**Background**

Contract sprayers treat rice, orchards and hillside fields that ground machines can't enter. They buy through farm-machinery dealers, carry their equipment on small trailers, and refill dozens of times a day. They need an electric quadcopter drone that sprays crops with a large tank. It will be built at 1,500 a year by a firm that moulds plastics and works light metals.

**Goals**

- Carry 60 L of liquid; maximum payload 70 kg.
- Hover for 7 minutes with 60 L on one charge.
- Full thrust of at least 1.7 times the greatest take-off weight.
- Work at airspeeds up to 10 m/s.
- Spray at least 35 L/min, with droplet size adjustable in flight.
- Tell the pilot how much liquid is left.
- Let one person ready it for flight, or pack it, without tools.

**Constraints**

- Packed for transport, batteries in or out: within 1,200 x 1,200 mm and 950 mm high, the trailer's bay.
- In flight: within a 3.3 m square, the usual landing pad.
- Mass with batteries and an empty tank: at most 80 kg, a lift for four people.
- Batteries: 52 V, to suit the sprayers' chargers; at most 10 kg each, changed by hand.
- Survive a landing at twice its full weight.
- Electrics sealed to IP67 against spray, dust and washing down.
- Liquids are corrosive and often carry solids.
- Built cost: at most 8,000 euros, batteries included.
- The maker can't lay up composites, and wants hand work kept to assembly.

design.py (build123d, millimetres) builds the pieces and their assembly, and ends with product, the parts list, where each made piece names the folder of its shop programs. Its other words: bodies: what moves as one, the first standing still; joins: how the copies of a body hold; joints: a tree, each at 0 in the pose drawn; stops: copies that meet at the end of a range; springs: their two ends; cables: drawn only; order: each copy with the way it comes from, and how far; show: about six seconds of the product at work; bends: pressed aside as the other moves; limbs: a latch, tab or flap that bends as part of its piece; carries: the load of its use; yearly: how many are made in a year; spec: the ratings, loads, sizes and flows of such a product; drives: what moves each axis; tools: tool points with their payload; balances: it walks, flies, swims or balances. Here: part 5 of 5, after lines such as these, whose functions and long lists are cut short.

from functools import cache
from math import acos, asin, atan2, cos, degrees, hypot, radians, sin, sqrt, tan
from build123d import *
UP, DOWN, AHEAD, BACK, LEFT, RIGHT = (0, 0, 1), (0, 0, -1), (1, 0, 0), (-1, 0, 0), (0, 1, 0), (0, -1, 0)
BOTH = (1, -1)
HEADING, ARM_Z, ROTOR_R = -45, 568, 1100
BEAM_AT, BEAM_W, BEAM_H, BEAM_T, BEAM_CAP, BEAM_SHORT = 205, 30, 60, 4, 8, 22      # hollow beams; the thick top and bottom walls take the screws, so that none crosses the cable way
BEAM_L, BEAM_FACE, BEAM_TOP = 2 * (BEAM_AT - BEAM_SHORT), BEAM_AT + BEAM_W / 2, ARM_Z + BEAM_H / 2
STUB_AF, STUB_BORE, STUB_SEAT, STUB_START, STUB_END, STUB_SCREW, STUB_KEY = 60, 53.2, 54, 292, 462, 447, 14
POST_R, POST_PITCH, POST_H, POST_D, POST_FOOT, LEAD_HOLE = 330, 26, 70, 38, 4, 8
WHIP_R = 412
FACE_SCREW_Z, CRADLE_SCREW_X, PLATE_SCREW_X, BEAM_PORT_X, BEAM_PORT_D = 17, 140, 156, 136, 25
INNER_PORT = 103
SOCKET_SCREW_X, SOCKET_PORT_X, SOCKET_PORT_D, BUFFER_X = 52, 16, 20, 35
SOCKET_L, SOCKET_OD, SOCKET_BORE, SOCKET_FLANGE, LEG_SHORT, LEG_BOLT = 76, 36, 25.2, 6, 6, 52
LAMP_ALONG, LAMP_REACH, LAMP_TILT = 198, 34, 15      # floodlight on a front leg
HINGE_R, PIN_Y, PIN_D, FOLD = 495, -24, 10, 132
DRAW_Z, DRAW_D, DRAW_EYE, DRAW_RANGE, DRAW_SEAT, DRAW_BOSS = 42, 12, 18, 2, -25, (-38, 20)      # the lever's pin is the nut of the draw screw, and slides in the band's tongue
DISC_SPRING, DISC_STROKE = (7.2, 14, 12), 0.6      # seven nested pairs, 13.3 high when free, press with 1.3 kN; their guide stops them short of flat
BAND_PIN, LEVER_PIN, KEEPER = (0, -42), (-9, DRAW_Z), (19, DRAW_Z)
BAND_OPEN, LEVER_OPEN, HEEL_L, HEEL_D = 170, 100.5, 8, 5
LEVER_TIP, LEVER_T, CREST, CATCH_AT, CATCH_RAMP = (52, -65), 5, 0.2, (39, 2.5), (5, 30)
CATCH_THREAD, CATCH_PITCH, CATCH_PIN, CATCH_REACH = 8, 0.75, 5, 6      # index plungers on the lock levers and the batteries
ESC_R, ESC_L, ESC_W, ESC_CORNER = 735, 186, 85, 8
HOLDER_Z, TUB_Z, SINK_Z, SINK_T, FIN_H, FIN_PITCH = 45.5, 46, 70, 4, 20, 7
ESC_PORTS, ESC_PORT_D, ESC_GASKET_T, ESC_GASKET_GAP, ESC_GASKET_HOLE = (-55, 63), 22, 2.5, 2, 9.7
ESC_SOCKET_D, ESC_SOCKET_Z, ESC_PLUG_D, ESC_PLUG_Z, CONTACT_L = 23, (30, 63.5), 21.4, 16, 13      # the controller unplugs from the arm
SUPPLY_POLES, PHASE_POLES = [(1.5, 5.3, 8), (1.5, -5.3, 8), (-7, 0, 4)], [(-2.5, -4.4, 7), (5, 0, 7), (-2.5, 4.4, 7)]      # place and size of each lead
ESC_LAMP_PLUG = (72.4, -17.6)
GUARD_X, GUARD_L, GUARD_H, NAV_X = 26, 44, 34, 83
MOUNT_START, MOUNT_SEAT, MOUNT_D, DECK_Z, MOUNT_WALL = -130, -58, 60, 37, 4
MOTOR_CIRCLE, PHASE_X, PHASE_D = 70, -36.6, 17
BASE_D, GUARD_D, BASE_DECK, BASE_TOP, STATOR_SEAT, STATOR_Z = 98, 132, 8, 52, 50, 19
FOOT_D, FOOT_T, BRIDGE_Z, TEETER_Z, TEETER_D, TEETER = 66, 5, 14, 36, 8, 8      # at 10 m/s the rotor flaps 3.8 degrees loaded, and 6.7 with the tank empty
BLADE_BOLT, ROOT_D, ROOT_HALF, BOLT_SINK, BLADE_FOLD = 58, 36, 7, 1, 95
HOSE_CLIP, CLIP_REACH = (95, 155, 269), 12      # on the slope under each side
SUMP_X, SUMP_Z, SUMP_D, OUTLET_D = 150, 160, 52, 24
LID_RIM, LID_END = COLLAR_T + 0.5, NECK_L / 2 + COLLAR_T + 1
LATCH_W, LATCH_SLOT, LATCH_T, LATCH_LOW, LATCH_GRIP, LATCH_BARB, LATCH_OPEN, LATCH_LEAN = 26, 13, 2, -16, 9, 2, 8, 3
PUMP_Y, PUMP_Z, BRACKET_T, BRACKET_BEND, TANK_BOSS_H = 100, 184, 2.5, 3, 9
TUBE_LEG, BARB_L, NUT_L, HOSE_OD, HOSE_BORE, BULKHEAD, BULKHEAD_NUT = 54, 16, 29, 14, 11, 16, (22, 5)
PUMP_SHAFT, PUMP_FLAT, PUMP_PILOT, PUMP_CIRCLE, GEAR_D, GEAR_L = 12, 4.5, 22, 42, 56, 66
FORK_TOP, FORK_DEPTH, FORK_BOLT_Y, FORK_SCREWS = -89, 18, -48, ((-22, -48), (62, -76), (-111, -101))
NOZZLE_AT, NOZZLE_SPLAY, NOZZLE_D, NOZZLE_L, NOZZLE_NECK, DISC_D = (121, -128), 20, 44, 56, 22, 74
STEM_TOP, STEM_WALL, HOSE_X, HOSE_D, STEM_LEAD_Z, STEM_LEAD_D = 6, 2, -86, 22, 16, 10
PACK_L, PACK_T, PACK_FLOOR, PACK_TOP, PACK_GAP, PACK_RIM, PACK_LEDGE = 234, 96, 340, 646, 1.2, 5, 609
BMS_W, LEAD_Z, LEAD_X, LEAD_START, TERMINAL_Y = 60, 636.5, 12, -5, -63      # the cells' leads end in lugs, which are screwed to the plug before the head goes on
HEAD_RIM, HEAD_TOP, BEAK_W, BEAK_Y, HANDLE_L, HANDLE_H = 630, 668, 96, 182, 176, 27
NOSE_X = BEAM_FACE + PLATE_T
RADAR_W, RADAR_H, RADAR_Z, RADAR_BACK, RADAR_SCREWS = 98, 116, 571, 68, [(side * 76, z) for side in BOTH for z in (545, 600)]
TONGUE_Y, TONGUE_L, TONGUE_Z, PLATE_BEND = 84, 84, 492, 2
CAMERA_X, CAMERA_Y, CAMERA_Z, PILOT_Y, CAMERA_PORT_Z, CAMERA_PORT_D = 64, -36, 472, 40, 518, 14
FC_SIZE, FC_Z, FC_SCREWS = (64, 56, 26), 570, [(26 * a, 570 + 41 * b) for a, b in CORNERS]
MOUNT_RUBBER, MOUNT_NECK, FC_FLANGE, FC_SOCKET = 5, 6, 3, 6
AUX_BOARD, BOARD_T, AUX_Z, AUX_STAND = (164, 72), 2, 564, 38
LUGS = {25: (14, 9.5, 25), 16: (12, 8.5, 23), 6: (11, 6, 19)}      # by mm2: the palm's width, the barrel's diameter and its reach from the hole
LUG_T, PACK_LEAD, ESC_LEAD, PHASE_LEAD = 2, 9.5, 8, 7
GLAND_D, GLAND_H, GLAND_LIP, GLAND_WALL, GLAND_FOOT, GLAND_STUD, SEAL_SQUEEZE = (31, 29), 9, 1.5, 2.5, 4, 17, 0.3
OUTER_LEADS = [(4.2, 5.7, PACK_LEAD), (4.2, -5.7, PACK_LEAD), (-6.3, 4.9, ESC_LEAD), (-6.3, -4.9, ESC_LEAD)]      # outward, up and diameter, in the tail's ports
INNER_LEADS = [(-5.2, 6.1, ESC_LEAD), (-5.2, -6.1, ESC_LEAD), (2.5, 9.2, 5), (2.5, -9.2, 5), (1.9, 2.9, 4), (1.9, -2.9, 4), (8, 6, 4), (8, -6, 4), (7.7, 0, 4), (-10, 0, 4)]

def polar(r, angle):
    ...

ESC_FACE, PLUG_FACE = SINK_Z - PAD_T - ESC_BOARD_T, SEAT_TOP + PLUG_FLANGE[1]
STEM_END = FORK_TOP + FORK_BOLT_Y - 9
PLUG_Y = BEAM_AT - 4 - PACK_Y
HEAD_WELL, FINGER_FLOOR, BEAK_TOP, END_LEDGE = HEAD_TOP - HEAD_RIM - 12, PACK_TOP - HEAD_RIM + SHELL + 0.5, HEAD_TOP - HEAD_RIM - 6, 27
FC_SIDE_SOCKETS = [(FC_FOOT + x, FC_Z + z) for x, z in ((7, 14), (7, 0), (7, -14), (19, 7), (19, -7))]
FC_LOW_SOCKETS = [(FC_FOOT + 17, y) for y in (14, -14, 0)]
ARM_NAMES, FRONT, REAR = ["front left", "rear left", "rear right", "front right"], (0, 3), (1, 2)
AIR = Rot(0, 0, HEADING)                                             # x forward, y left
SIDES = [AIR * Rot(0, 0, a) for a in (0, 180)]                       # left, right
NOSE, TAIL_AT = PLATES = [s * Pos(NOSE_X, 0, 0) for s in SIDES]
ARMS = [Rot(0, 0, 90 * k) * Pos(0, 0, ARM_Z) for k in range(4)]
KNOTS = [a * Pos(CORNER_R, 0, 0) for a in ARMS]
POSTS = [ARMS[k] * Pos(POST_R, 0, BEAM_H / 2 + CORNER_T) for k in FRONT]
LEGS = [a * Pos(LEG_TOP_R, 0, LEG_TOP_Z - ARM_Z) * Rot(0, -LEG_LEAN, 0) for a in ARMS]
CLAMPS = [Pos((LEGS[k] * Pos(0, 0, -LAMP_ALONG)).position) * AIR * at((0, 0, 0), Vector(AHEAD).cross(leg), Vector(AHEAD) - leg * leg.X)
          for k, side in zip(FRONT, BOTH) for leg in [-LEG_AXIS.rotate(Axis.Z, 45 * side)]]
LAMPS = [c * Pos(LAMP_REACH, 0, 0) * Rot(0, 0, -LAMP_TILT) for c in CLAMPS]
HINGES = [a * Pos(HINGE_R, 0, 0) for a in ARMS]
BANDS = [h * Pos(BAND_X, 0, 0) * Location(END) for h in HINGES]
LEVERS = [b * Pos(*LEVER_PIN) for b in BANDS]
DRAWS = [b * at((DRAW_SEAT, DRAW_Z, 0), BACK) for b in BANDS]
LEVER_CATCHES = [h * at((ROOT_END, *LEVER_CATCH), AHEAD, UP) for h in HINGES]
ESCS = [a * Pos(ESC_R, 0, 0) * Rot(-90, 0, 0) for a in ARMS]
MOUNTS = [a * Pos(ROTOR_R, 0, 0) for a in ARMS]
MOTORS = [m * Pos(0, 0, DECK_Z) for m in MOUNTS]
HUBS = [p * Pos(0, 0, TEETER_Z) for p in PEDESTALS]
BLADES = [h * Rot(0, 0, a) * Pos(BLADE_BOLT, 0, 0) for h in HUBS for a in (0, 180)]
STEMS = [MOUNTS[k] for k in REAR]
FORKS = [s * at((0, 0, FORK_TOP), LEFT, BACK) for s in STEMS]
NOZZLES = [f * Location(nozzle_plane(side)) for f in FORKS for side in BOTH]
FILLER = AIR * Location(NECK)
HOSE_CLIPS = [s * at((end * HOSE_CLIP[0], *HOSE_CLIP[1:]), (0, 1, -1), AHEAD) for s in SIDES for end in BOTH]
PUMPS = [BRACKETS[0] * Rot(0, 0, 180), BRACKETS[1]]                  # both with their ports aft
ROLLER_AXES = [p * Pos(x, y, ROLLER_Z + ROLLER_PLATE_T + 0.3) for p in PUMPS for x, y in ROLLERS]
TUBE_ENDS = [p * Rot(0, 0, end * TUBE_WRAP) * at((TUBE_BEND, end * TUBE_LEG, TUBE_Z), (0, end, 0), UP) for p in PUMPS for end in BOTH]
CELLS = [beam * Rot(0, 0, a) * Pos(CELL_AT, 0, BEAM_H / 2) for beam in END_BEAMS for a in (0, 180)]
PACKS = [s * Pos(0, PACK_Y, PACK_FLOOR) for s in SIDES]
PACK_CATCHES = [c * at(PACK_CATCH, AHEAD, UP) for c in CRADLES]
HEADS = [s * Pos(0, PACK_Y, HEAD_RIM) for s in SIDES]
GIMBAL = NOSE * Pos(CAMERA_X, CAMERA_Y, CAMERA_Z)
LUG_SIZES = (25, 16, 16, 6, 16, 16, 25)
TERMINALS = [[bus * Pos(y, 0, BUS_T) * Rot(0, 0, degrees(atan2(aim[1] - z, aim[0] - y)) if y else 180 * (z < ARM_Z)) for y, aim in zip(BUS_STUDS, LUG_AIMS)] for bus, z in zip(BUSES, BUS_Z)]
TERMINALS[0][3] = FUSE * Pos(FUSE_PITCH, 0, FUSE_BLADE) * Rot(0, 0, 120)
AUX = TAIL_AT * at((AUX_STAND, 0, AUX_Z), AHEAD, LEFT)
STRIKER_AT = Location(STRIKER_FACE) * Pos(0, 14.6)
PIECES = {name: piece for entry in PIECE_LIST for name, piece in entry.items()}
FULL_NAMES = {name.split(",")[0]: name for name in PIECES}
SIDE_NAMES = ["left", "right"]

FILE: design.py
NOZZLE_NAMES = [f"{side} {place} atomiser" for side in SIDE_NAMES for place in ("inner", "outer")]
SPIN = [1, -1, 1, -1]                                                # seen from above, 1 is anticlockwise


def copy(name, k=0):
    return f"{FULL_NAMES[name]}-{k + 1}"


def copies(k, names, per=1):
    """The copies on the k-th arm, side or nozzle, which has so many of each of these pieces."""
    return [copy(name, k * per + i) for name in names.split(", ") for i in range(per)]


def point(frame, x=0, y=0, z=0):
    return [round(v, 2) for v in (frame * Pos(x, y, z)).position]


def way(frame, direction):
    return [round(v, 4) for v in ((frame * Pos(*direction)).position - frame.position).normalized()]


def shift(frame, x, y, z):
    return [round(v, 3) for v in (frame * Pos(x, y, z)).position - frame.position]


def hinge(name, on, moves, frame, axis=UP, **more):
    return {"name": name, "type": "hinge", "on": on, "moves": moves, "at": point(frame), "axis": way(frame, axis), **more}


def drawn_out(name, frame, axis, travel, **more):
    return {"name": name, "type": "slide", "on": "frame", "moves": name, "at": point(frame), "axis": way(frame, axis), "range": [0, travel], "comes_out": True, **more}


def catch(name, frame, pair):
    return {"name": name, "type": "slide", "on": "frame", "moves": name, "at": point(frame), "axis": way(frame, UP), "range": [0, CATCH_REACH], "holds_by": pair}


def blade(k, i, name="Propeller blade"):
    return copy(f"{name} {'CCW' if SPIN[k] > 0 else 'CW'}", k // 2 * 2 + i)


def folded_blades(arm):
    return {f"{arm} blade fold 1": 90, f"{arm} blade fold 2": -90}


# ---------------------------------------------------------------- what moves, and what holds it together
bodies, joins, joints, stops, springs, drives, bends = {"frame": []}, [], [], [], [], [], []


def join(how, k, *pairs):
    """Each pair is "piece / piece", with the count of the first on each arm or side if there are several."""
    for pair in pairs:
        first, second, *per = pair.split(" / ")
        joins.extend([name, copy(second, k), how] for name in copies(k, first, *map(int, per)))


for k, arm in enumerate(ARM_NAMES):
    bodies[f"{arm} arm"] = [
        *copies(k, "Arm tube, Hinge sleeve, ESC holder, ESC tub, Supply socket, Supply plug, Phase socket, Phase plug, ESC gasket, ESC heat sink, Thermal pad, ESC board, Navigation lamp, Motor mount, Mount cover, Cowl left, Cowl right, "
                   "Fold striker, Motor base, Phase lead grommet, Motor stator, Lower bearing outer ring, Upper bearing outer ring"),
        *copies(k, "Hinge bush, Sleeve screw, Plug seat, Pinch screw, Pinch nut, Locating screw", 2), *copies(k, "Phase contact", 3), *copies(k, "ESC board screw, ESC screw, ESC rim screw, Cowl screw, Motor screw", 4)]
    bodies[f"{arm} band"] = copies(k, "Lock band, Draw spring guide, Draw spring")
    bodies[f"{arm} draw"] = copies(k, "Lever pin, Draw screw")
    bodies[f"{arm} lever"] = copies(k, "Lock lever")
    bodies[f"{arm} catch"] = copies(k, "Safety catch pin")
    bodies[f"{arm} rotor"] = [*copies(k, "Motor bell, Motor rotor, Motor shaft, Lower bearing inner ring, Upper bearing inner ring, Bearing spacer, Shaft washer, Shaft screw, Hub pedestal, Teeter bolt, Teeter set screw, Teeter washer, Teeter nut"),
                              *copies(k, "Teeter buffer", 2), *copies(k, "Pedestal screw", 4)]
    bodies[f"{arm} hub"] = [*copies(k, "Hub plate, Teeter bush, Blade bolt, Blade washer, Blade nut", 2), *copies(k, "Blade friction washer", 4)]
    join("clamp", k, "Motor mount / Arm tube", "ESC holder / Arm tube", "ESC tub / Arm tube")
    join("glue", k, "Hinge root / Arm stub", "Hinge sleeve / Arm tube", "Fold buffer / Hinge root", "Fold striker / Cowl right", "Navigation lamp / ESC heat sink",
         "Plug seat / Arm tube / 2", "Supply socket / ESC tub", "Phase socket / ESC tub", "Motor stator / Motor base", "Motor rotor / Motor bell", "Teeter buffer / Hub pedestal / 2")
    joins += [[shell, beam, "glue"] for shell in copies(k, "Corner shell", 2) for beam in (copy("Side beam", k // 2), copy("End beam", k in REAR))]
    join("press", k, "Band pin / Hinge root", "Keeper pin / Hinge root", "Hinge bush / Hinge sleeve / 2", "Motor shaft / Motor bell",
         "Supply plug / Supply socket", "Phase contact / Phase socket / 3", "Phase lead grommet / Motor mount", *[f"{where} bearing {ring}" for where in ("Lower", "Upper") for ring in ("outer ring / Motor base", "inner ring / Motor shaft")])
    join("solder", k, "Supply socket / ESC board", "Phase socket / ESC board")
    join("snap", k, "Phase contact / Phase plug / 3")
    joins += [[copy(plug, k), seat, "snap"] for plug, seat in zip(("Supply plug", "Phase plug"), copies(k, "Plug seat", 2))]
    pulled = {f"{arm} catch": CATCH_REACH}
    joints += [
        catch(f"{arm} catch", LEVER_CATCHES[k], copies(k, "Safety catch pin, Safety catch")),
        hinge(f"{arm} band", "frame", f"{arm} band", BANDS[k] * Pos(*BAND_PIN), range=[0, BAND_OPEN], after={**pulled, f"{arm} lever": 60}, holds_by=copies(k, "Lock lever, Keeper roller")),
        {"name": f"{arm} draw", "type": "slide", "on": f"{arm} band", "moves": f"{arm} draw", "at": point(LEVERS[k]), "axis": way(LEVERS[k], AHEAD), "range": [-DRAW_RANGE - 0.2, DISC_STROKE],
         "after": {**pulled, f"{arm} lever": 60}, "holds_by": copies(k, "Lock lever, Keeper roller")},
        hinge(f"{arm} lever", f"{arm} draw", f"{arm} lever", LEVERS[k], range=[0, LEVER_OPEN], after={**pulled, f"{arm} draw": CREST}, holds_by=copies(k, "Safety catch pin, Lock lever")),
        hinge(f"{arm} fold", "frame", f"{arm} arm", HINGES[k] * Pos(0, PIN_Y), DOWN, range=[0, FOLD], holds_by=copies(k, "Lock band, Hinge sleeve"),
              after={**pulled, f"{arm} lever": 60, f"{arm} band": BAND_OPEN, **folded_blades(arm)}),
        hinge(f"{arm} rotor", f"{arm} arm", f"{arm} rotor", MOTORS[k], (0, 0, SPIN[k])),
        hinge(f"{arm} teeter", f"{arm} rotor", f"{arm} hub", HUBS[k], LEFT, range=[-TEETER, TEETER], holds_by=[copy("Teeter buffer", 2 * k), copy("Hub plate", 2 * k)])]
    stops += [{"joint": f"{arm} {joint}", "at": angle, "between": copies(k, pair)} for joint, angle, pair in (
        ("fold", 0, "Hinge sleeve, Hinge root"), ("band", BAND_OPEN, "Lock band, Hinge root"), ("lever", 0, "Lock lever, Keeper roller"), ("lever", LEVER_OPEN, "Lock lever, Lock band"),
        ("band", 0, "Lock band, Hinge sleeve"), ("draw", -DRAW_RANGE - 0.2, "Lever pin, Lock band"), ("draw", DISC_STROKE, "Draw screw, Draw spring guide"))]
    springs.append({"copy": copy("Draw spring", k), "from": [f"{arm} band", point(DRAWS[k])], "to": [f"{arm} draw", point(DRAWS[k], 0, 0, DISC_SPRING[2])]})
    stops += [{"joint": f"{arm} teeter", "at": end * TEETER, "between": [copy("Hub plate", 2 * k), copy("Hub pedestal", k)]} for end in BOTH]
    stops.append({"joint": f"{arm} fold", "at": FOLD, "between": [copy("Fold striker", k), copy("Fold buffer", (k - 1) % 4)]})      # the magnet holds the arm when the aircraft is carried askew
    bends += [[buffer, copy("Hub plate", 2 * k)] for buffer in copies(k, "Teeter buffer", 2)]
    drives.append({"joint": f"{arm} rotor", "by": copies(k, "Motor stator, Motor rotor"), "rated": 25.5, "peak": 40, "speed": 2600 * 6})      # the controller's current limit sets the peak
    for i in range(2):
        bodies[f"{arm} blade {i + 1}"] = [blade(k, i), blade(k, i, "Spar"), *copies(2 * k + i, "Blade tang, Blade eye bush")]
        joins += [[blade(k, i), insert, "overmould"] for insert in (blade(k, i, "Spar"), copy("Blade tang", 2 * k + i))]
        join("press", 2 * k + i, "Blade eye bush / Blade tang")
        joints.append(hinge(f"{arm} blade fold {i + 1}", f"{arm} hub", f"{arm} blade {i + 1}", BLADES[2 * k + i], range=[-BLADE_FOLD, BLADE_FOLD], holds_by=[copy("Blade friction washer", 4 * k + 2 * i), blade(k, i)]))
        stops += [{"joint": f"{arm} blade fold {i + 1}", "at": end * BLADE_FOLD, "between": [blade(k, i), copy("Hub plate", 2 * k + 1)]} for end in BOTH]

for n, name in enumerate(NOZZLE_NAMES):
    bodies[name] = copies(n, "Atomiser shaft, Atomiser disc, Disc washer, Disc screw")
    joints.append(hinge(name, f"{ARM_NAMES[REAR[n // 2]]} arm", name, NOZZLES[n]))
    drives.append({"joint": name, "by": copies(n, "Atomiser motor, Atomiser shaft"), "rated": 0.2, "peak": 0.4, "speed": 15000 * 6})      # 15000 rpm up to 22 L/min in all, 8400 rpm at 40 L/min

for s, side in enumerate(SIDE_NAMES):
    bodies[f"{ARM_NAMES[REAR[s]]} arm"] += [*copies(s, "Nozzle stem, Nozzle lead grommet, Hose grommet, Stem screw, Stem nut, Stem boot, Nozzle manifold, Fork bolt, Fork nut"), *copies(s, "Fork shell, Atomiser motor", 2), *copies(s, "Fork screw", 6)]
    bodies[f"{side} pump"] = [*copies(s, "Pump shaft, Pump washer, Pump shaft screw"), *copies(s, "Roller plate", 2), *copies(s, "Roller pin", 3)]
    bodies[f"{side} battery"] = [*copies(s, "Battery cells, Battery head, Battery handle, Battery button, Battery plug"), *copies(s, "Battery shell, Handle screw, Plug screw, Pack lug, Pack terminal washer, Pack terminal screw", 2), *copies(s, "Battery screw", 6), *copies(s, "Head screw", 4)]
    bodies[f"{side} battery catch"] = copies(s, "Battery catch pin")
    join("clamp", s, "Tube clamp / Pump tube / 2")
    join("press", s, "Hose connector / Pump tube / 2", "Battery lead grommet / Side beam / 2")
    join("snap", s, "Battery button / Battery head")
    joins += [[copy("Hose grommet", s), copy("Arm tube", REAR[s]), "press"], [copy("Nozzle lead grommet", s), copy("Motor mount", REAR[s]), "press"]]
    joins += [[name, copy(("Nose plate", "Tail plate")[s]), "press"] for name in copies(s, "Housing nut", 4)]
    join("glue", s, "Tank pad / End beam / 2")
    joins += [[pin, plate, "press"] for pin in copies(s, "Roller pin", 3) for plate in copies(s, "Roller plate", 2)]
    joins.append([copy("Floodlight lens", s), copy("Floodlight", s), "glue"])      # sealed in by the lamp's maker
    joins += [[copy("Battery cells", s), copy("Battery shell", 2 * s), "glue"], [copy("Antenna lead grommet", s), copy("Corner shell", 2 * FRONT[s] + 1), "press"]]
    joints += [hinge(f"{side} pump", "frame", f"{side} pump", PUMPS[s]), catch(f"{side} battery catch", PACK_CATCHES[s], copies(s, "Battery catch pin, Battery catch")),
               drawn_out(f"{side} battery", HEADS[s], UP, HEAD_RIM - PACK_FLOOR + 10, after={f"{side} battery catch": CATCH_REACH}, holds_by=[copy("Battery catch pin", s), copy("Battery shell", 2 * s)])]
    for i in range(3):
        n, name = 3 * s + i, f"{side} roller {i + 1}"
        bodies[name] = [copy("Pump roller", n), *copies(n, "Roller bearing", 2)]
        join("press", n, "Roller bearing / Pump roller / 2")
        joints.append(hinge(name, f"{side} pump", name, ROLLER_AXES[n]))
    stops.append({"joint": f"{side} battery", "at": 0, "between": copies(s, "Battery head, Battery cradle")})
    drives.append({"joint": f"{side} pump", "by": copies(s, "Pump motor, Pump shaft"), "rated": 3.5, "peak": 7, "speed": 800 * 6})

bodies["lid"] = copies(0, "Filler lid, Lid gasket, Gasket retainer, Lid vent")
limbs = [{"name": f"{side} lid catch", "of": copy("Filler lid"), "box": [[-LATCH_W / 2 - 1, min(ys), LATCH_LOW - 1], [LATCH_W / 2 + 1, max(ys), LID_RIM - 0.1]], "at": point(FILLER, 0, end * (LID_END + LATCH_T / 2), LID_RIM),
          "axis": way(FILLER, (end, 0, 0)), "range": [0, LATCH_OPEN]} for side, end in zip(SIDE_NAMES, BOTH) for ys in [(end * (LID_END - 1), end * (LID_END + LATCH_GRIP + 1))]]
joints.append(drawn_out("lid", FILLER, UP, 40, after={limb["name"]: LATCH_OPEN for limb in limbs}, holds_by="hand"))      # once unlatched, it is lifted by its ledges
stops.append({"joint": "lid", "at": 0, "between": copies(0, "Filler lid, Filler collar")})
bodies["camera"] = [copy("Gimbal camera")]
joints.append(hinge("camera tilt", "frame", "camera", GIMBAL, LEFT, range=[0, 90]))
drives.append({"joint": "camera tilt", "by": copies(0, "Gimbal servo, Gimbal camera"), "rated": 0.1, "peak": 0.3, "speed": 90})
join("weld", 0, "Gasket retainer / Filler lid", "Filler collar / Tank", "Outlet tee / Tank", "Tank boss / Tank / 4", "Tank lug / Tank / 4", "Hose clip / Tank / 4")
join("rests", 0, "Filler strainer / Filler collar")
join("press", 0, "Board pillar / Tail plate / 4", "Lid gasket / Filler lid", "Camera lead grommet / Nose plate", "Port grommet / Nose plate / 4", "Gland stud / Tail plate / 4", "Fuse post stud / Tail plate",
     "Outer port seal / Tail plate / 2", "Inner port seal / Tail plate / 2")
join("glue", 0, "Tail gasket / Tail plate")
join("snap", 0, "Lid vent / Filler lid", "Drain vent / Tail plate")
joins += [[copy("Tank"), cell, "rests"] for cell in copies(0, "Load cell", 4)]


# ---------------------------------------------------------------- order of assembly
def fit(k, frame, *rows):
    """Steps from rows of (piece, travel, the way that each of its copies comes from); None leaves a copy for another row."""
    steps = []
    for names, travel, *ways in rows:
        for direction in dict.fromkeys(filter(None, ways)):
            put = [copy(name, k * len(ways) + i) for name in names.split(", ") for i, own in enumerate(ways) if own == direction]
            steps.append({"put": put, "from": way(frame, direction), "travel": travel})
    return steps


def aside(name, first, steps, frame, direction, travel):
    """A group that is built on its first piece, and then fitted."""
    return [{"group": name, "steps": [{"put": [first]}, *steps]}, {"put": [f"@{name}"], "from": way(frame, direction), "travel": travel}]


def motor_steps(k, arm):
    frame = MOTORS[k]
    bell = aside(f"{arm} bell", copy("Motor bell", k), fit(k, frame, ("Motor rotor", 50, DOWN), ("Motor shaft", 80, UP)), frame, UP, 70)
    return aside(f"{arm} motor", copy("Motor base", k), [
        *fit(k, frame, ("Upper bearing outer ring, Upper bearing inner ring", 60, DOWN), ("Bearing spacer", 50, DOWN), ("Lower bearing outer ring, Lower bearing inner ring", 30, DOWN), ("Motor stator", 50, UP)),
        *bell, *fit(k, frame, ("Shaft washer", 20, DOWN), ("Shaft screw", 30, DOWN))], frame, UP, 30)


def controller_steps(k, arm):
    """The sockets are soldered to the bare board. The motor's leads come out at their port, take the plug, and go back with it."""
    frame = ESCS[k]
    board = aside(f"{arm} board", copy("ESC board", k), fit(k, frame, ("Supply socket, Phase socket", 20, DOWN)), frame, DOWN, 30)
    case = [*fit(k, frame, ("Navigation lamp", 30, UP), ("Thermal pad", 20, DOWN)), *board,
            *fit(k, frame, ("ESC board screw", 20, *[DOWN] * 4), ("ESC gasket", 50, DOWN), ("ESC tub", 50, DOWN), ("ESC rim screw", 20, *[DOWN] * 4))]
    return [*fit(k, frame, ("Supply plug", 40, UP)), *aside(f"{arm} phase plug", copy("Phase plug", k), fit(k, frame, ("Phase contact", 35, *[DOWN] * 3)), frame, UP, 40), *fit(k, frame, ("ESC holder", 90, DOWN)),
            *aside(f"{arm} controller", copy("ESC heat sink", k), case, frame, UP, 60), *fit(k, frame, ("ESC screw", 60, *[DOWN] * 4))]


def arm_steps(k, arm):
    frame, esc = ARMS[k], ESCS[k]
    steps = [*aside(f"{arm} sleeve", copy("Hinge sleeve", k), fit(k, frame, ("Hinge bush", 20, UP, DOWN)), frame, BACK, 90), *fit(k, frame, ("Sleeve screw", 20, UP, DOWN)),
             *fit(k, esc, ("Plug seat", 20, UP, UP)),
             *fit(k, frame, ("Motor mount", 90, AHEAD), ("Pinch screw", 40, LEFT, LEFT), ("Pinch nut", 20, RIGHT, RIGHT), ("Mount cover", 80, UP), ("Locating screw", 20, LEFT, RIGHT)),
             *motor_steps(k, arm), *fit(k, frame, ("Motor screw", 70, *[DOWN] * 4), ("Phase lead grommet", 75, DOWN)), *controller_steps(k, arm)]
    if k in REAR:
        steps.append({"put": [copy("Nozzle lead grommet", REAR.index(k))], "path": [shift(frame, 0, 7, 0), shift(frame, 0, 0, -60)]})
        steps += fit(REAR.index(k), frame, ("Hose grommet", 20, DOWN), ("Nozzle stem", 50, DOWN), ("Stem screw", 70, LEFT), ("Stem nut", 40, RIGHT))
    steps += fit(k, frame, ("Cowl left", 60, LEFT), ("Cowl right", 60, RIGHT), ("Cowl screw", 25, LEFT, LEFT, RIGHT, RIGHT))
    steps += fit(k, MOUNTS[k] * STRIKER_AT, ("Fold striker", 15, UP))
    return [*fit(k, frame, ("Hinge root", 60, AHEAD), ("Stub screw", 20, LEFT, RIGHT), ("Fold buffer", 20, LEFT)),
            *aside(f"{arm} arm", copy("Arm tube", k), steps, frame, RIGHT, 90), *fit(k, frame, ("Hinge pin", 100, UP), ("Hinge nut", 25, DOWN)),
            *fit(k, frame, ("Lock band", 60, RIGHT), ("Band pin", 55, AHEAD), ("Keeper roller", 30, UP), ("Keeper pin", 55, AHEAD)),
            {"put": [copy("Lock lever", k)], "path": [shift(LEVERS[k], 1, 0, 0), shift(LEVERS[k], 0, 40, 0)]},
            *fit(k, frame, ("Lever pin", 45, AHEAD), ("Draw spring guide", 20, RIGHT), ("Draw spring", 20, RIGHT), ("Draw screw", 45, RIGHT), ("Safety catch, Safety catch pin", 25, AHEAD))]


def propeller_steps(k):
    frame = HUBS[k]
    return [*fit(k, frame, ("Hub pedestal", 20, UP), ("Pedestal screw", 60, *[UP] * 4), ("Teeter buffer", 40, UP, UP), ("Hub plate", 40, UP, None), ("Teeter bush", 20, UP, UP), ("Teeter bolt", 70, LEFT), ("Teeter set screw", 20, UP), ("Teeter washer", 20, RIGHT), ("Teeter nut", 20, RIGHT),
                 ("Blade friction washer", 20, UP, None, UP, None)),
            *[step for i in range(2) for step in aside(f"{ARM_NAMES[k]} blade {i + 1}", copy("Blade tang", 2 * k + i), [
                {"put": [piece], "from": list(UP), "travel": 40} for piece in (copy("Blade eye bush", 2 * k + i), blade(k, i, "Spar"), blade(k, i))], frame, UP, 40)],
            *fit(k, frame, ("Blade friction washer", 20, None, UP, None, UP), ("Hub plate", 30, None, UP), ("Blade bolt", 50, UP, UP), ("Blade washer", 13, DOWN, DOWN), ("Blade nut", 13, DOWN, DOWN))]


def gear_steps(s, side):
    legs = [step for k in (2 * s, 2 * s + 1) for step in fit(k, LEGS[k], ("Leg socket", 90, UP), ("Leg bolt", 55, LEFT), ("Leg nut", 20, RIGHT))]
    return aside(f"{side} landing gear", copy("Landing loop", s), legs, AIR, DOWN, 40)


def pump_steps(s, side):
    frame = PUMPS[s]
    each_roller = [step for n in range(3 * s, 3 * s + 3) for step in aside(f"roller {n + 1}", copy("Pump roller", n), fit(n, frame, ("Roller bearing", 15, DOWN, UP)), frame, UP, 40)]
    rollers = aside(f"{side} rollers", copy("Roller plate", 2 * s), [*fit(s, frame, ("Roller pin", 20, UP, UP, UP)), *each_roller, *fit(s, frame, ("Roller plate", 20, None, UP))], frame, UP, 50)
    clamps = [step for n in (2 * s, 2 * s + 1) for step in fit(n, TUBE_ENDS[n], ("Tube clamp", 15, UP))]
    ends = [step for n in (2 * s, 2 * s + 1) for step in fit(n, TUBE_ENDS[n], ("Connector nut", 45, AHEAD), ("Hose connector", 35, UP))]
    return [*aside(f"{side} pump", copy("Pump bracket", s), [
        *fit(s, frame, ("Pump motor, Pump shaft", 50, DOWN), ("Pump housing", 50, UP), ("Pump motor screw", 50, *[UP] * 4)),
        *aside(f"{side} pump tube", copy("Pump tube", s), clamps, frame, UP, 45), *ends, *rollers,
        *fit(s, frame, ("Pump washer", 20, UP), ("Pump shaft screw", 20, UP), ("Pump cover", 20, UP), ("Pump cover screw", 25, *[UP] * 4))], AIR, DOWN, 120), *fit(s, AIR, ("Bracket screw", 130, DOWN, DOWN))]


def battery_steps(s, side):
    """The lugs come out through the case's slot and are screwed to the plug in the open, with the pack switched off; the button is plugged on through its hole."""
    frame = SIDES[s]
    head = aside(f"{side} battery head", copy("Battery head", s), fit(s, frame, ("Battery handle", 30, UP), ("Handle screw", 40, DOWN, DOWN)), frame, UP, 50)
    return aside(f"{side} battery", copy("Battery shell", 2 * s), [
        *fit(s, frame, ("Battery cells", 60, RIGHT), ("Pack lug", 30, RIGHT, RIGHT), ("Battery shell", 80, None, RIGHT), ("Battery screw", 70, *[LEFT] * 3, *[RIGHT] * 3), ("Battery plug", 40, DOWN),
             ("Pack terminal washer", 20, UP, UP), ("Pack terminal screw", 20, UP, UP)),
        *head, *fit(s, frame, ("Head screw", 25, LEFT, RIGHT, LEFT, RIGHT), ("Plug screw", 40, DOWN, DOWN), ("Battery button", 30, UP))], frame, UP, 300)


order = [{"put": [copy("Corner shell", 2 * k) for k in range(4)]}, *fit(0, AIR, ("Side beam", 50, UP, UP), ("End beam", 50, UP, UP), ("Arm stub, Corner grommet", 50, *[UP] * 4), ("Corner shell", 50, *[None, UP] * 4),
                                                                       ("Beam bolt", 25, *([UP] * 4 + [DOWN] * 4) * 4))]
for s, side in enumerate(SIDE_NAMES):
    order += gear_steps(s, side)
order += fit(0, AIR, ("Corner bolt", 100, *[UP] * 16), ("Corner nut", 25, *[DOWN] * 16), ("Load cell", 30, *[UP] * 4), ("Load cell screw", 30, *[UP] * 8), ("Whip antenna", 20, DOWN, DOWN),
             ("Antenna lead grommet", 15, UP, UP))
for s, side in enumerate(SIDE_NAMES):
    order += [{"put": [copy("Whip nut", s)], "path": [shift(ARMS[FRONT[s]], 0, 0, 8), shift(ARMS[FRONT[s]], 70, 0, 0)]},
              *fit(s, SIDES[s], ("Tank buffer", 20, RIGHT, RIGHT), ("Tank pad", 20, BACK, BACK), ("Battery cradle", 30, LEFT), ("Cradle screw", 130, *[LEFT] * 4), ("Battery lead grommet", 15, UP, UP),
                   ("Battery socket", 30, UP), ("Socket screw", 45, UP, UP)),
              *aside(f"{side} antenna", copy("Antenna post", s), fit(s, AIR, ("RTK antenna", 25, UP), ("Antenna nut", 80, DOWN)), AIR, UP, 30), *fit(s, AIR, ("Post screw", 30, UP, UP)),
              *fit(s, CLAMPS[s], ("Lamp clamp", 30, UP, None), ("Floodlight, Floodlight lens", 30, AHEAD), ("Lamp clamp", 30, None, DOWN), ("Lamp screw", 30, UP, UP), ("Lamp nut", 20, DOWN, DOWN))]
order += [
    *aside("avionics", copy("Nose plate"), fit(0, NOSE, ("Housing nut", 15, *[BACK] * 4, *[None] * 4), ("Isolator", 20, *[AHEAD] * 4, *[None] * 4), ("Flight controller", 20, AHEAD), ("Isolator", 20, *[None] * 4, *[AHEAD] * 4),
                                               ("Isolator sleeve", 30, *[AHEAD] * 4), ("Controller washer", 30, *[AHEAD] * 4), ("Controller screw", 50, *[AHEAD] * 4), ("Controller nut", 12, *[BACK] * 4),
                                               ("Camera lead grommet", 15, AHEAD), ("Gimbal servo, Gimbal camera", 20, DOWN),
                                               ("Pilot camera", 20, DOWN), ("Camera screw", 20, *[UP] * 4)), NOSE, AHEAD, 40),
    *aside("power bay", copy("Tail plate"), fit(0, TAIL_AT, ("Board pillar", 45, *[BACK] * 4), ("Gland stud", 15, *[BACK] * 4), ("Fuse post stud", 15, BACK), ("Housing nut", 15, *[None] * 4, *[BACK] * 4), ("Drain vent, Fuse post", 20, AHEAD),
                                                ("Bus insulator", 20, *[AHEAD] * 4), ("Insulator sealing washer", 20, *[BACK] * 4), ("Insulator screw", 20, *[BACK] * 4), ("Bus bar", 20, AHEAD, AHEAD), ("Bus screw", 20, *[AHEAD] * 4)), TAIL_AT, AHEAD, 40),
    *fit(0, NOSE, ("Plate screw, Port grommet", 40, *[AHEAD] * 4)),
    *fit(0, TAIL_AT, ("Plate sealing washer", 20, *[AHEAD] * 4), ("Tail plate screw", 40, *[AHEAD] * 4), ("Outer port seal, Inner port seal", 20, AHEAD, AHEAD), ("Gland frame", 40, AHEAD, AHEAD), ("Gland nut", 20, *[AHEAD] * 4),
         ("Spray fuse", 20, AHEAD), ("Board lug", 20, AHEAD, AHEAD), ("Battery lug", 20, *[AHEAD] * 4), ("Cable lug", 20, *[AHEAD] * 8), ("Terminal spring washer", 20, *[AHEAD] * 15),
         ("Terminal screw", 20, *[AHEAD] * 15), ("Power board", 20, AHEAD), ("Power board screw", 20, *[AHEAD] * 4), ("Tail gasket", 60, AHEAD), ("Tail housing", 100, AHEAD)),
    *aside("nose", copy("Nose housing"), fit(0, NOSE, ("Radar", 130, BACK), ("Radar screw", 80, *[BACK] * 4)), NOSE, AHEAD, 130), *fit(0, AIR, ("Housing screw", 30, *[AHEAD] * 4, *[BACK] * 4))]
lid = aside("lid", copy("Filler lid"), fit(0, FILLER, ("Lid gasket", 20, DOWN), ("Gasket retainer", 20, DOWN), ("Lid vent", 20, UP)), FILLER, UP, 30)
order += aside("tank", copy("Tank"), [
    *fit(0, AIR, ("Outlet tee", 40, DOWN), ("Tank boss", 80, *[DOWN] * 4), ("Tank lug, Hose clip", 20, LEFT, LEFT, RIGHT, RIGHT)), *[step for s, side in enumerate(SIDE_NAMES) for step in pump_steps(s, side)],
    *fit(0, FILLER, ("Filler collar", 30, UP), ("Filler strainer", 70, UP)), *lid], AIR, UP, 600)
for s in range(2):
    order += [{"put": [copy("Tank keeper", s)], "path": [shift(SIDES[s], *move) for move in ((38, 0, 0), (0, 0, -200), (0, 200, 0))]}, *fit(s, SIDES[s], ("Keeper screw", 25, DOWN, DOWN))]
for k, arm in enumerate(ARM_NAMES):
    order += arm_steps(k, arm)
for s, side in enumerate(SIDE_NAMES):
    order += [*fit(s, FORKS[s], ("Stem boot", 120, RIGHT), ("Fork shell", 30, None, DOWN), ("Atomiser motor, Atomiser shaft", 50, UP, UP), ("Fork shell", 40, UP, None), ("Fork screw", 35, *[UP] * 3, *[DOWN] * 3),
                   ("Nozzle manifold", 20, UP), ("Fork bolt", 65, UP), ("Fork nut", 20, DOWN)), *battery_steps(s, side), *fit(s, SIDES[s], ("Battery catch, Battery catch pin", 25, AHEAD))]
for k in range(4):
    order += [*fit(k, NOZZLES[k], ("Atomiser disc", 20, UP), ("Disc washer", 20, UP), ("Disc screw", 20, UP)), *propeller_steps(k)]


# ---------------------------------------------------------------- cables and hoses
# 52 V rail: two 14S 22 Ah packs, each switched and protected by its own management board; 190 A each in hover at full load, 490 A for seconds. Blade sockets and 25 mm2 leads join them to the bus bars in the tail.
#   Rotor motors: 16 mm2 leads from the bars to a plug under each ESC board (95 A in hover, 235 A peak), then a plug and three 16 mm2 phase leads (138 A in hover, 160 A rated, 250 A peak). Sensorless, no brake.
#   Power board: 6 mm2 leads from the middle studs, behind a 60 A fuse on the plus bar that breaks 2500 A, to an XT90 plug (45 A); 41.5 A while spraying. Two pump motors (7 A, fused at 10) and four atomiser motors (6.5 A, fused at 10)
#   have their own drivers and Hall encoders; the board's fuses break 1000 A.
#   Each ESC board makes its own 12 V for gates, logic and navigation lamp.
# 12 V rails: two converters of 3.3 A on the Power board, each behind its own fuse. One feeds the flight controller with radar, gimbal and cameras (2.7 A) by two leads; the other both floodlights (1.5 A each).
# 5 V rail: from the flight controller to four load cells and the RTK antennas.
# CAN: rotors, spray gear and packs each have a bus of their own, which meet only at the flight controller's isolated ports. Each ESC board has a crystal, and a PWM line of its own that takes over if its bus is silent.
# Stop: there is no button. The pilot disarms by radio; an ESC board that hears neither CAN nor PWM shuts its bridge. On the ground, once disarmed, the flight controller also switches the packs off and on by radio, even if a faulty rotor still turns, over their CAN bus and on its backup supply.
# Hoses are wire-reinforced, and bend to 20 mm; they slide in the stubs, and their slack hangs beside the tank.
RED, DARK, HOSE = "red rubber", "black rubber", "#70749a rubber"
BEAM_END, FOLD_SLACK = BEAM_AT - BEAM_SHORT, ((STUB_START + 8, STUB_END + 4), (HINGE_R + 20, ESC_R - 100))
AUX_PLUG_X, AUX_PLUG_Y, INLET_PITCH = (12, 30, 48, 66), 29, 11
cables = []


def along(frame, *rows, body="frame"):
    return [[body, point(frame, *place), way(frame, direction)] for place, direction in rows]


def backward(route):
    return [[body, place, [-v for v in direction]] for body, place, direction in reversed(route)]


def lay(d, finish, *routes):
    cables.append({"d": d, "finish": finish, "through": [spot for route in routes for spot in route]})


def in_end_beam(end, side, port, lead, lane):
    """From a port in the nose plate (end = 1) or the tail plate to the corner on one side; a lane is outward and up from the beam's middle."""
    y, z = port + lead[0], lead[1]
    gland = [((-NOSE_X - GLAND_H - GLAND_LIP, side * y, ARM_Z + z), AHEAD)] * (end < 0)
    return along(AIR, *gland, ((end * NOSE_X, side * y, ARM_Z + z), (-end, side * 0.15 * (end > 0), 0)),
                 *[((end * (BEAM_AT + lane[0]), side * on, ARM_Z + lane[1]), (0, side, 0)) for on in (y + 27, BEAM_END)])


def in_side_beam(side, lane, end=BEAM_END):
    return along(AIR, *[((x, side * (BEAM_AT + lane[0]), ARM_Z + lane[1]), AHEAD) for x in (-BEAM_END, 60 - BEAM_END, end)])


def waves(start, end, z, reach, bend):
    """As many bends from side to side as there is room for."""
    def turned(step):
        return acos(1 - abs(step) / 2 / bend)
    run = lambda step: 2 * bend * sin(turned(step))
    crests = [reach * (-1) ** i for i in range(int((end - start - 2 * run(reach)) / run(2 * reach)) + 1)]
    x, last, rows = start, 0, [((start, 0, z), AHEAD)]
    for y in (*crests, 0):
        rows += [((x + run(y - last) / 2, (y + last) / 2, z), (cos(turned(y - last)), sin(turned(y - last)) * (1 if y > last else -1), 0)), ((x + run(y - last), y, z), AHEAD)]
        x, last = x + run(y - last), y
    return rows


def in_arm(k, z, d, reach):
    """Crosses the fold 24 mm from the pin. Folding takes 55 mm; the waves in stub and tube hold 65."""
    stub, tube = (waves(*span, z, reach, 3 * d) if reach else [((x, 0, z), AHEAD) for x in span] for span in FOLD_SLACK)
    return along(ARMS[k], *stub) + along(ARMS[k], *tube, body=f"{ARM_NAMES[k]} arm")


def at_plug(k, port, pole, direction):
    return along(ESCS[k], ((port + pole[0], pole[1], ESC_PLUG_Z), direction), body=f"{ARM_NAMES[k]} arm")


def from_bus(side, pole, stud):
    """Studs are counted from the middle."""
    n = 3 - side * stud
    _, barrel, reach = LUGS[LUG_SIZES[n]]
    return along(TERMINALS[pole < 0][n], ((reach, 0, barrel / 2), AHEAD))


def from_power_board(side, plug, row, lead, lane):
    """From a plug, round the board's end to the inner port."""
    return along(AUX, ((-side * AUX_PLUG_X[plug], row * AUX_PLUG_Y, 10), UP), ((-side * 80, row * 16, 28), (-side, 0, 0)),
                 ((-side * (INNER_PORT + INNER_LEADS[lead][0]), ARM_Z - AUX_Z + INNER_LEADS[lead][1], 0), DOWN)) + in_end_beam(-1, side, INNER_PORT, INNER_LEADS[lead], lane)


def into_controller(side, socket, lead, lane):
    """Along the front beam, and through the inner port of the nose plate."""
    x, z = FC_SIDE_SOCKETS[socket]
    return backward(in_end_beam(1, side, INNER_PORT, lead, lane)) + along(NOSE, *[((x, side * y, z), (0, -side, 0)) for y in (INNER_PORT - 24, FC_SIZE[0] / 2 + FC_SOCKET)])


def under_controller(socket):
    return along(NOSE, ((*FC_LOW_SOCKETS[socket], FC_Z - FC_SIZE[1] / 2 - FC_SOCKET), DOWN))


def out_of_corner(k, y, z):
    """Through the port on the corner's inner face, and down beside the tank."""
    return along(KNOTS[k], ((-42, y, z), BACK), ((-76 - z, y, -40), DOWN))


def from_load_cell(end, side, y):
    """Over the beam's inner edge, and in at the corner's port."""
    return (along(CELLS[(end < 0) * 2 + (end * side > 0)], ((56, 0, 6), AHEAD)) + along(AIR, ((end * (BEAM_AT - 40), side * 142, BEAM_TOP), DOWN)) +
            along(KNOTS[(REAR, FRONT)[end > 0][side < 0]], ((-46, y, 5), AHEAD)))

for s, side in enumerate(BOTH):
    front, rear, stem = FRONT[s], REAR[s], f"{ARM_NAMES[REAR[s]]} arm"
    for i, (pole, colour) in enumerate(zip(BOTH, (RED, DARK))):
        lay(PACK_LEAD, colour, from_bus(side, pole, 3), in_end_beam(-1, side, BEAM_PORT_X, OUTER_LEADS[i], (-5.5, 5 * pole)), in_side_beam(side, (-5.5, 5 * pole), -pole * SOCKET_PORT_X - 30),
            along(AIR, ((-pole * SOCKET_PORT_X, side * BEAM_AT, BEAM_TOP + 3), UP)))
        lay(ESC_LEAD, colour, from_bus(side, pole, 2), in_end_beam(-1, side, BEAM_PORT_X, OUTER_LEADS[2 + i], (-6, 14.5 * pole)), in_arm(rear, -4.2 * pole, ESC_LEAD, 17), at_plug(rear, ESC_PORTS[0], SUPPLY_POLES[i], UP))
        lay(ESC_LEAD, colour, from_bus(side, pole, 1), in_end_beam(-1, side, INNER_PORT, INNER_LEADS[i], (2.5, 17.5 * pole)), in_side_beam(side, (-6, 15 * pole)), in_arm(front, -4.2 * pole, ESC_LEAD, 17),
            at_plug(front, ESC_PORTS[0], SUPPLY_POLES[i], UP))
        lay(PACK_LEAD, colour, along(PACKS[s], *[((pole * LEAD_X, y, LEAD_Z - PACK_FLOOR), RIGHT) for y in (LEAD_START, TERMINAL_Y + LUGS[25][2])], body=f"{SIDE_NAMES[s]} battery"))
    lay(3, DARK, along(PACKS[s], *[((LEAD_X + 7.5, y, LEAD_Z - PACK_FLOOR), RIGHT) for y in (LEAD_START, PLUG_Y + 12)], body=f"{SIDE_NAMES[s]} battery"))      # CAN, from the management board to the plug
    lay(3, DARK, along(HEADS[s], ((0, PLUG_Y, BEAK_TOP - 12), (0, 1, -0.6)), ((0, -BMS_W / 2 - 12, LEAD_Z - HEAD_RIM), LEFT), ((0, LEAD_START, LEAD_Z - HEAD_RIM), LEFT), body=f"{SIDE_NAMES[s]} battery"))
    lay(4, DARK, from_power_board(side, 0, 1, 4, (8.7, 19.5)), in_arm(rear, 10.4, 4, 8), at_plug(rear, ESC_PORTS[0], SUPPLY_POLES[2], UP))
    lay(4, DARK, from_power_board(side, 1, 1, 6, (8.7, 15)), in_side_beam(side, (7, 15)), in_arm(front, 10.4, 4, 8), at_plug(front, ESC_PORTS[0], SUPPLY_POLES[2], UP))
    lay(4, DARK, from_power_board(side, 2, 1, 8, (2, 6)), in_side_beam(side, (7, -10)), out_of_corner(front, 0, -5),
        along(LEGS[front], ((-26, 0, -SOCKET_L), DOWN), ((-18, 0, 85 - LAMP_ALONG), DOWN)), along(LAMPS[s], ((-36, 40, side * 21), (1, -0.5, 0)), ((14, 36, side * 14), AHEAD)))
    lay(5, DARK, from_power_board(side, 3, 1, 2, (2, 11)), in_side_beam(side, (7, 9)), into_controller(side, 1, (-6, 0), (-5, 0)))
    lay(5, DARK, from_power_board(side, 0, -1, 3, (2, -11)), out_of_corner(rear, 0, 7.5),
        along(AIR, ((-140, side * 145, 300), DOWN), ((-110, side * 80, 165), (1, -side * 0.5, -0.6)), ((-GEAR_D / 2 + 2, side * (PUMP_Y - 45), PUMP_Z), (1, 0, 0.5))))
    lay(4, DARK, from_power_board(side, 3, -1, 9, (2, -6)), in_side_beam(side, (4, 0), -45), along(AIR, ((-SOCKET_PORT_X, side * (BEAM_AT + 7), BEAM_TOP + 3), UP)))
    for n, flank in enumerate(BOTH):
        lay(4, DARK, from_power_board(side, 1 + n, -1, 5 + 2 * n, (8.7, -15 - 4.5 * n)), in_arm(rear, 14.5 + 4.1 * n, 4, 8),
            along(STEMS[s], ((-70, 4 * n - 2, 16), AHEAD), ((-25, 23, STEM_LEAD_Z - 2 + 4 * n), (1, 0.3, 0)), ((2 * flank, 13, STEM_LEAD_Z), RIGHT), ((-5 * flank, 0, STEM_TOP - 4), DOWN), ((-5 * flank, 0, STEM_END), DOWN), body=stem),
            along(FORKS[s], ((40 * flank, -86, 8), (flank, -0.6, 0)), ((88 * flank, -110, 8), (flank, -0.4, 0)),
                  (((NOZZLE_AT[0] - 7) * flank, NOZZLE_AT[1] + 4, 8), (flank, -1.2, 0)), body=stem))
        lay(8, HOSE, along(FORKS[s], ((12 * flank, FORK_BOLT_Y - 68, FORK_DEPTH + 11), RIGHT), ((45 * flank, -146, FORK_DEPTH + 12), (flank, 0, 0)), ((95 * flank, -143, FORK_DEPTH + 12), (flank, 0, 0)), body=stem),
            along(NOZZLES[2 * s + n], ((NOZZLE_D / 2 - 1, 0, 24), (-0.4, 0, 1)), body=stem))
    inlet, outlet = (along(end, ((0, 0, NUT_L), UP)) for end in sorted(TUBE_ENDS[2 * s:2 * s + 2], key=lambda end: -end.position.Z))
    clipped = [spot for clip in HOSE_CLIPS[2 * s:2 * s + 2][::side] for spot in along(clip, ((0, 0, CLIP_REACH), (-side, 0, 0)))]
    lay(HOSE_OD, HOSE, along(AIR, ((SUMP_X, side * 48, SUMP_Z - 31), (0, side, 0)), ((146, side * 135, 190), (-0.1, side * 0.5, 1))), clipped, along(AIR, ((-146, side * 150, 242), (0, -side, -1))), backward(inlet))
    lay(HOSE_OD, HOSE, outlet, along(AIR, ((-150, side * 138, 112), (-1, side * 0.3, 0)), ((-200, side * 158, 215), UP), ((-152, side * 158, 400), UP)), backward(out_of_corner(rear, 0, -3)), in_arm(rear, -15.3, HOSE_OD, 0),
        along(STEMS[s], ((HOSE_X - 65, 0, -12), AHEAD), ((HOSE_X, 0, -26), (1, 0, -1.8)), ((-38, 24, -74), (1, 0.5, -0.8)), body=stem), along(FORKS[s], ((0, FORK_BOLT_Y + 9, FORK_DEPTH + 7), RIGHT), body=stem))
    for socket, start, z in ((0, along(POSTS[s], ((0, 0, POST_H - 12), DOWN), ((0, 0, -6), DOWN)), 16), (2, along(ARMS[front], ((WHIP_R, 0, 8 - STUB_AF / 2), UP), ((WHIP_R - 25, 8, -13), BACK)), -16)):
        lay(3, DARK, start, along(ARMS[front], ((STUB_START + 12, 0, z), BACK)), into_controller(side, socket, (0, z / 2.5), (2, z * 0.6)))
    lay(3, DARK, from_load_cell(1, side, 0), into_controller(side, 3, (5, 2), (-5, 6)))
    lay(3, DARK, from_load_cell(-1, side, 7 * side), in_side_beam(side, (7, -15)), into_controller(side, 4, (5, -2), (-5, -6)))
    lay(5, (RED, DARK)[s], from_bus(1, side, 0), along(AUX, ((side * 34, side * 38, -6), (side * 0.4, side * (1 - s), 0.5)), ((side * 38, side * 44, 10), UP), ((side * 20, side * 22, 35), (-side, -side, 0)), ((side * INLET_PITCH / 2, 0, 24), DOWN)))
    lay(4, DARK, under_controller(s), along(NOSE, ((0, 3 * side, CAMERA_PORT_Z), BACK), ((-20, 3 * side, TONGUE_Z), DOWN), ((CAMERA_X - (20, 14)[s], (PILOT_Y, CAMERA_Y - 29)[s], CAMERA_Z + (4, 0)[s]), AHEAD)))
lay(5, DARK, under_controller(2), along(NOSE, ((RADAR_BACK - 3, 0, RADAR_Z - 50), AHEAD)))
for k, arm in enumerate(ARM_NAMES):
    for i, pole in enumerate(PHASE_POLES):      # the waves let the plug come 55 mm out of its port
        x, y = polar(4.1, 120 * i + 60)
        lane = 9.3 - PHASE_LEAD * i
        lay(PHASE_LEAD, DARK, at_plug(k, ESC_PORTS[1], pole, DOWN), along(ARMS[k], *waves(ESC_R + ESC_PORTS[1] + 30, ROTOR_R - 74, lane, 16, 3 * PHASE_LEAD), body=f"{arm} arm"),
            along(MOUNTS[k], ((PHASE_X + x, y, DECK_Z - 6), UP), ((PHASE_X + x, y, DECK_Z + STATOR_Z + 14), UP), body=f"{arm} arm"))
    lay(2.5, DARK, along(ESCS[k], ((*ESC_LAMP_PLUG, ESC_FACE), DOWN), ((NAV_X - 3, -10, ESC_FACE - 12), (1, 1, 0)), ((NAV_X, 0, SINK_Z + SINK_T), UP), body=f"{arm} arm"))


def at_work(turns, tilt):
    return {**{f"{arm} rotor": 360 * turns for arm in ARM_NAMES}, **{name: 720 * turns for name in NOZZLE_NAMES}, **{f"{side} pump": 120 * turns for side in SIDE_NAMES}, "camera tilt": tilt}


def on_all_arms(**values):
    return {f"{arm} {joint}": value for arm in ARM_NAMES for joint, value in values.items()}


product = {
    "name": "Folding quadcopter spraying drone", "yearly": 1500, "pieces": PIECES, "bodies": bodies, "joins": joins, "joints": joints, "stops": stops, "springs": springs, "limbs": limbs, "bends": bends, "drives": drives, "cables": cables, "order": order,
    "balances": True, "tools": [{"on": copy("Tank"), "at": [0, 0, ARM_Z - 50], "payload_kg": 70}], "carries": [{"on": [copy("Tank")], "newtons": 690}],
    "show": [{"move": at_work(6, 90), "seconds": 3, "steady": True},
             {"move": on_all_arms(catch=CATCH_REACH, draw=CREST), "seconds": 0.3},
             {"move": {**on_all_arms(lever=60), **{name: angle for arm in ARM_NAMES for name, angle in folded_blades(arm).items()}, "camera tilt": 0}, "seconds": 1},
             {"move": on_all_arms(band=BAND_OPEN), "seconds": 0.6}, {"move": on_all_arms(catch=0, fold=FOLD), "seconds": 1.8}],
    "spec": {"grams": 73000,
             "ip": 67,            # of the electrics: gasketed controllers and tail bay, potted packs and sealed units
             "volts": 52, "watts": 17600, "run_hours": 0.117,
             "flows": [{"of": "water", "bar": 0.1, "in": point(FILLER, 0, 0, -60), "out": point(AIR, SUMP_X, side * 45, SUMP_Z - 31), "bore": 10} for side in BOTH]}}
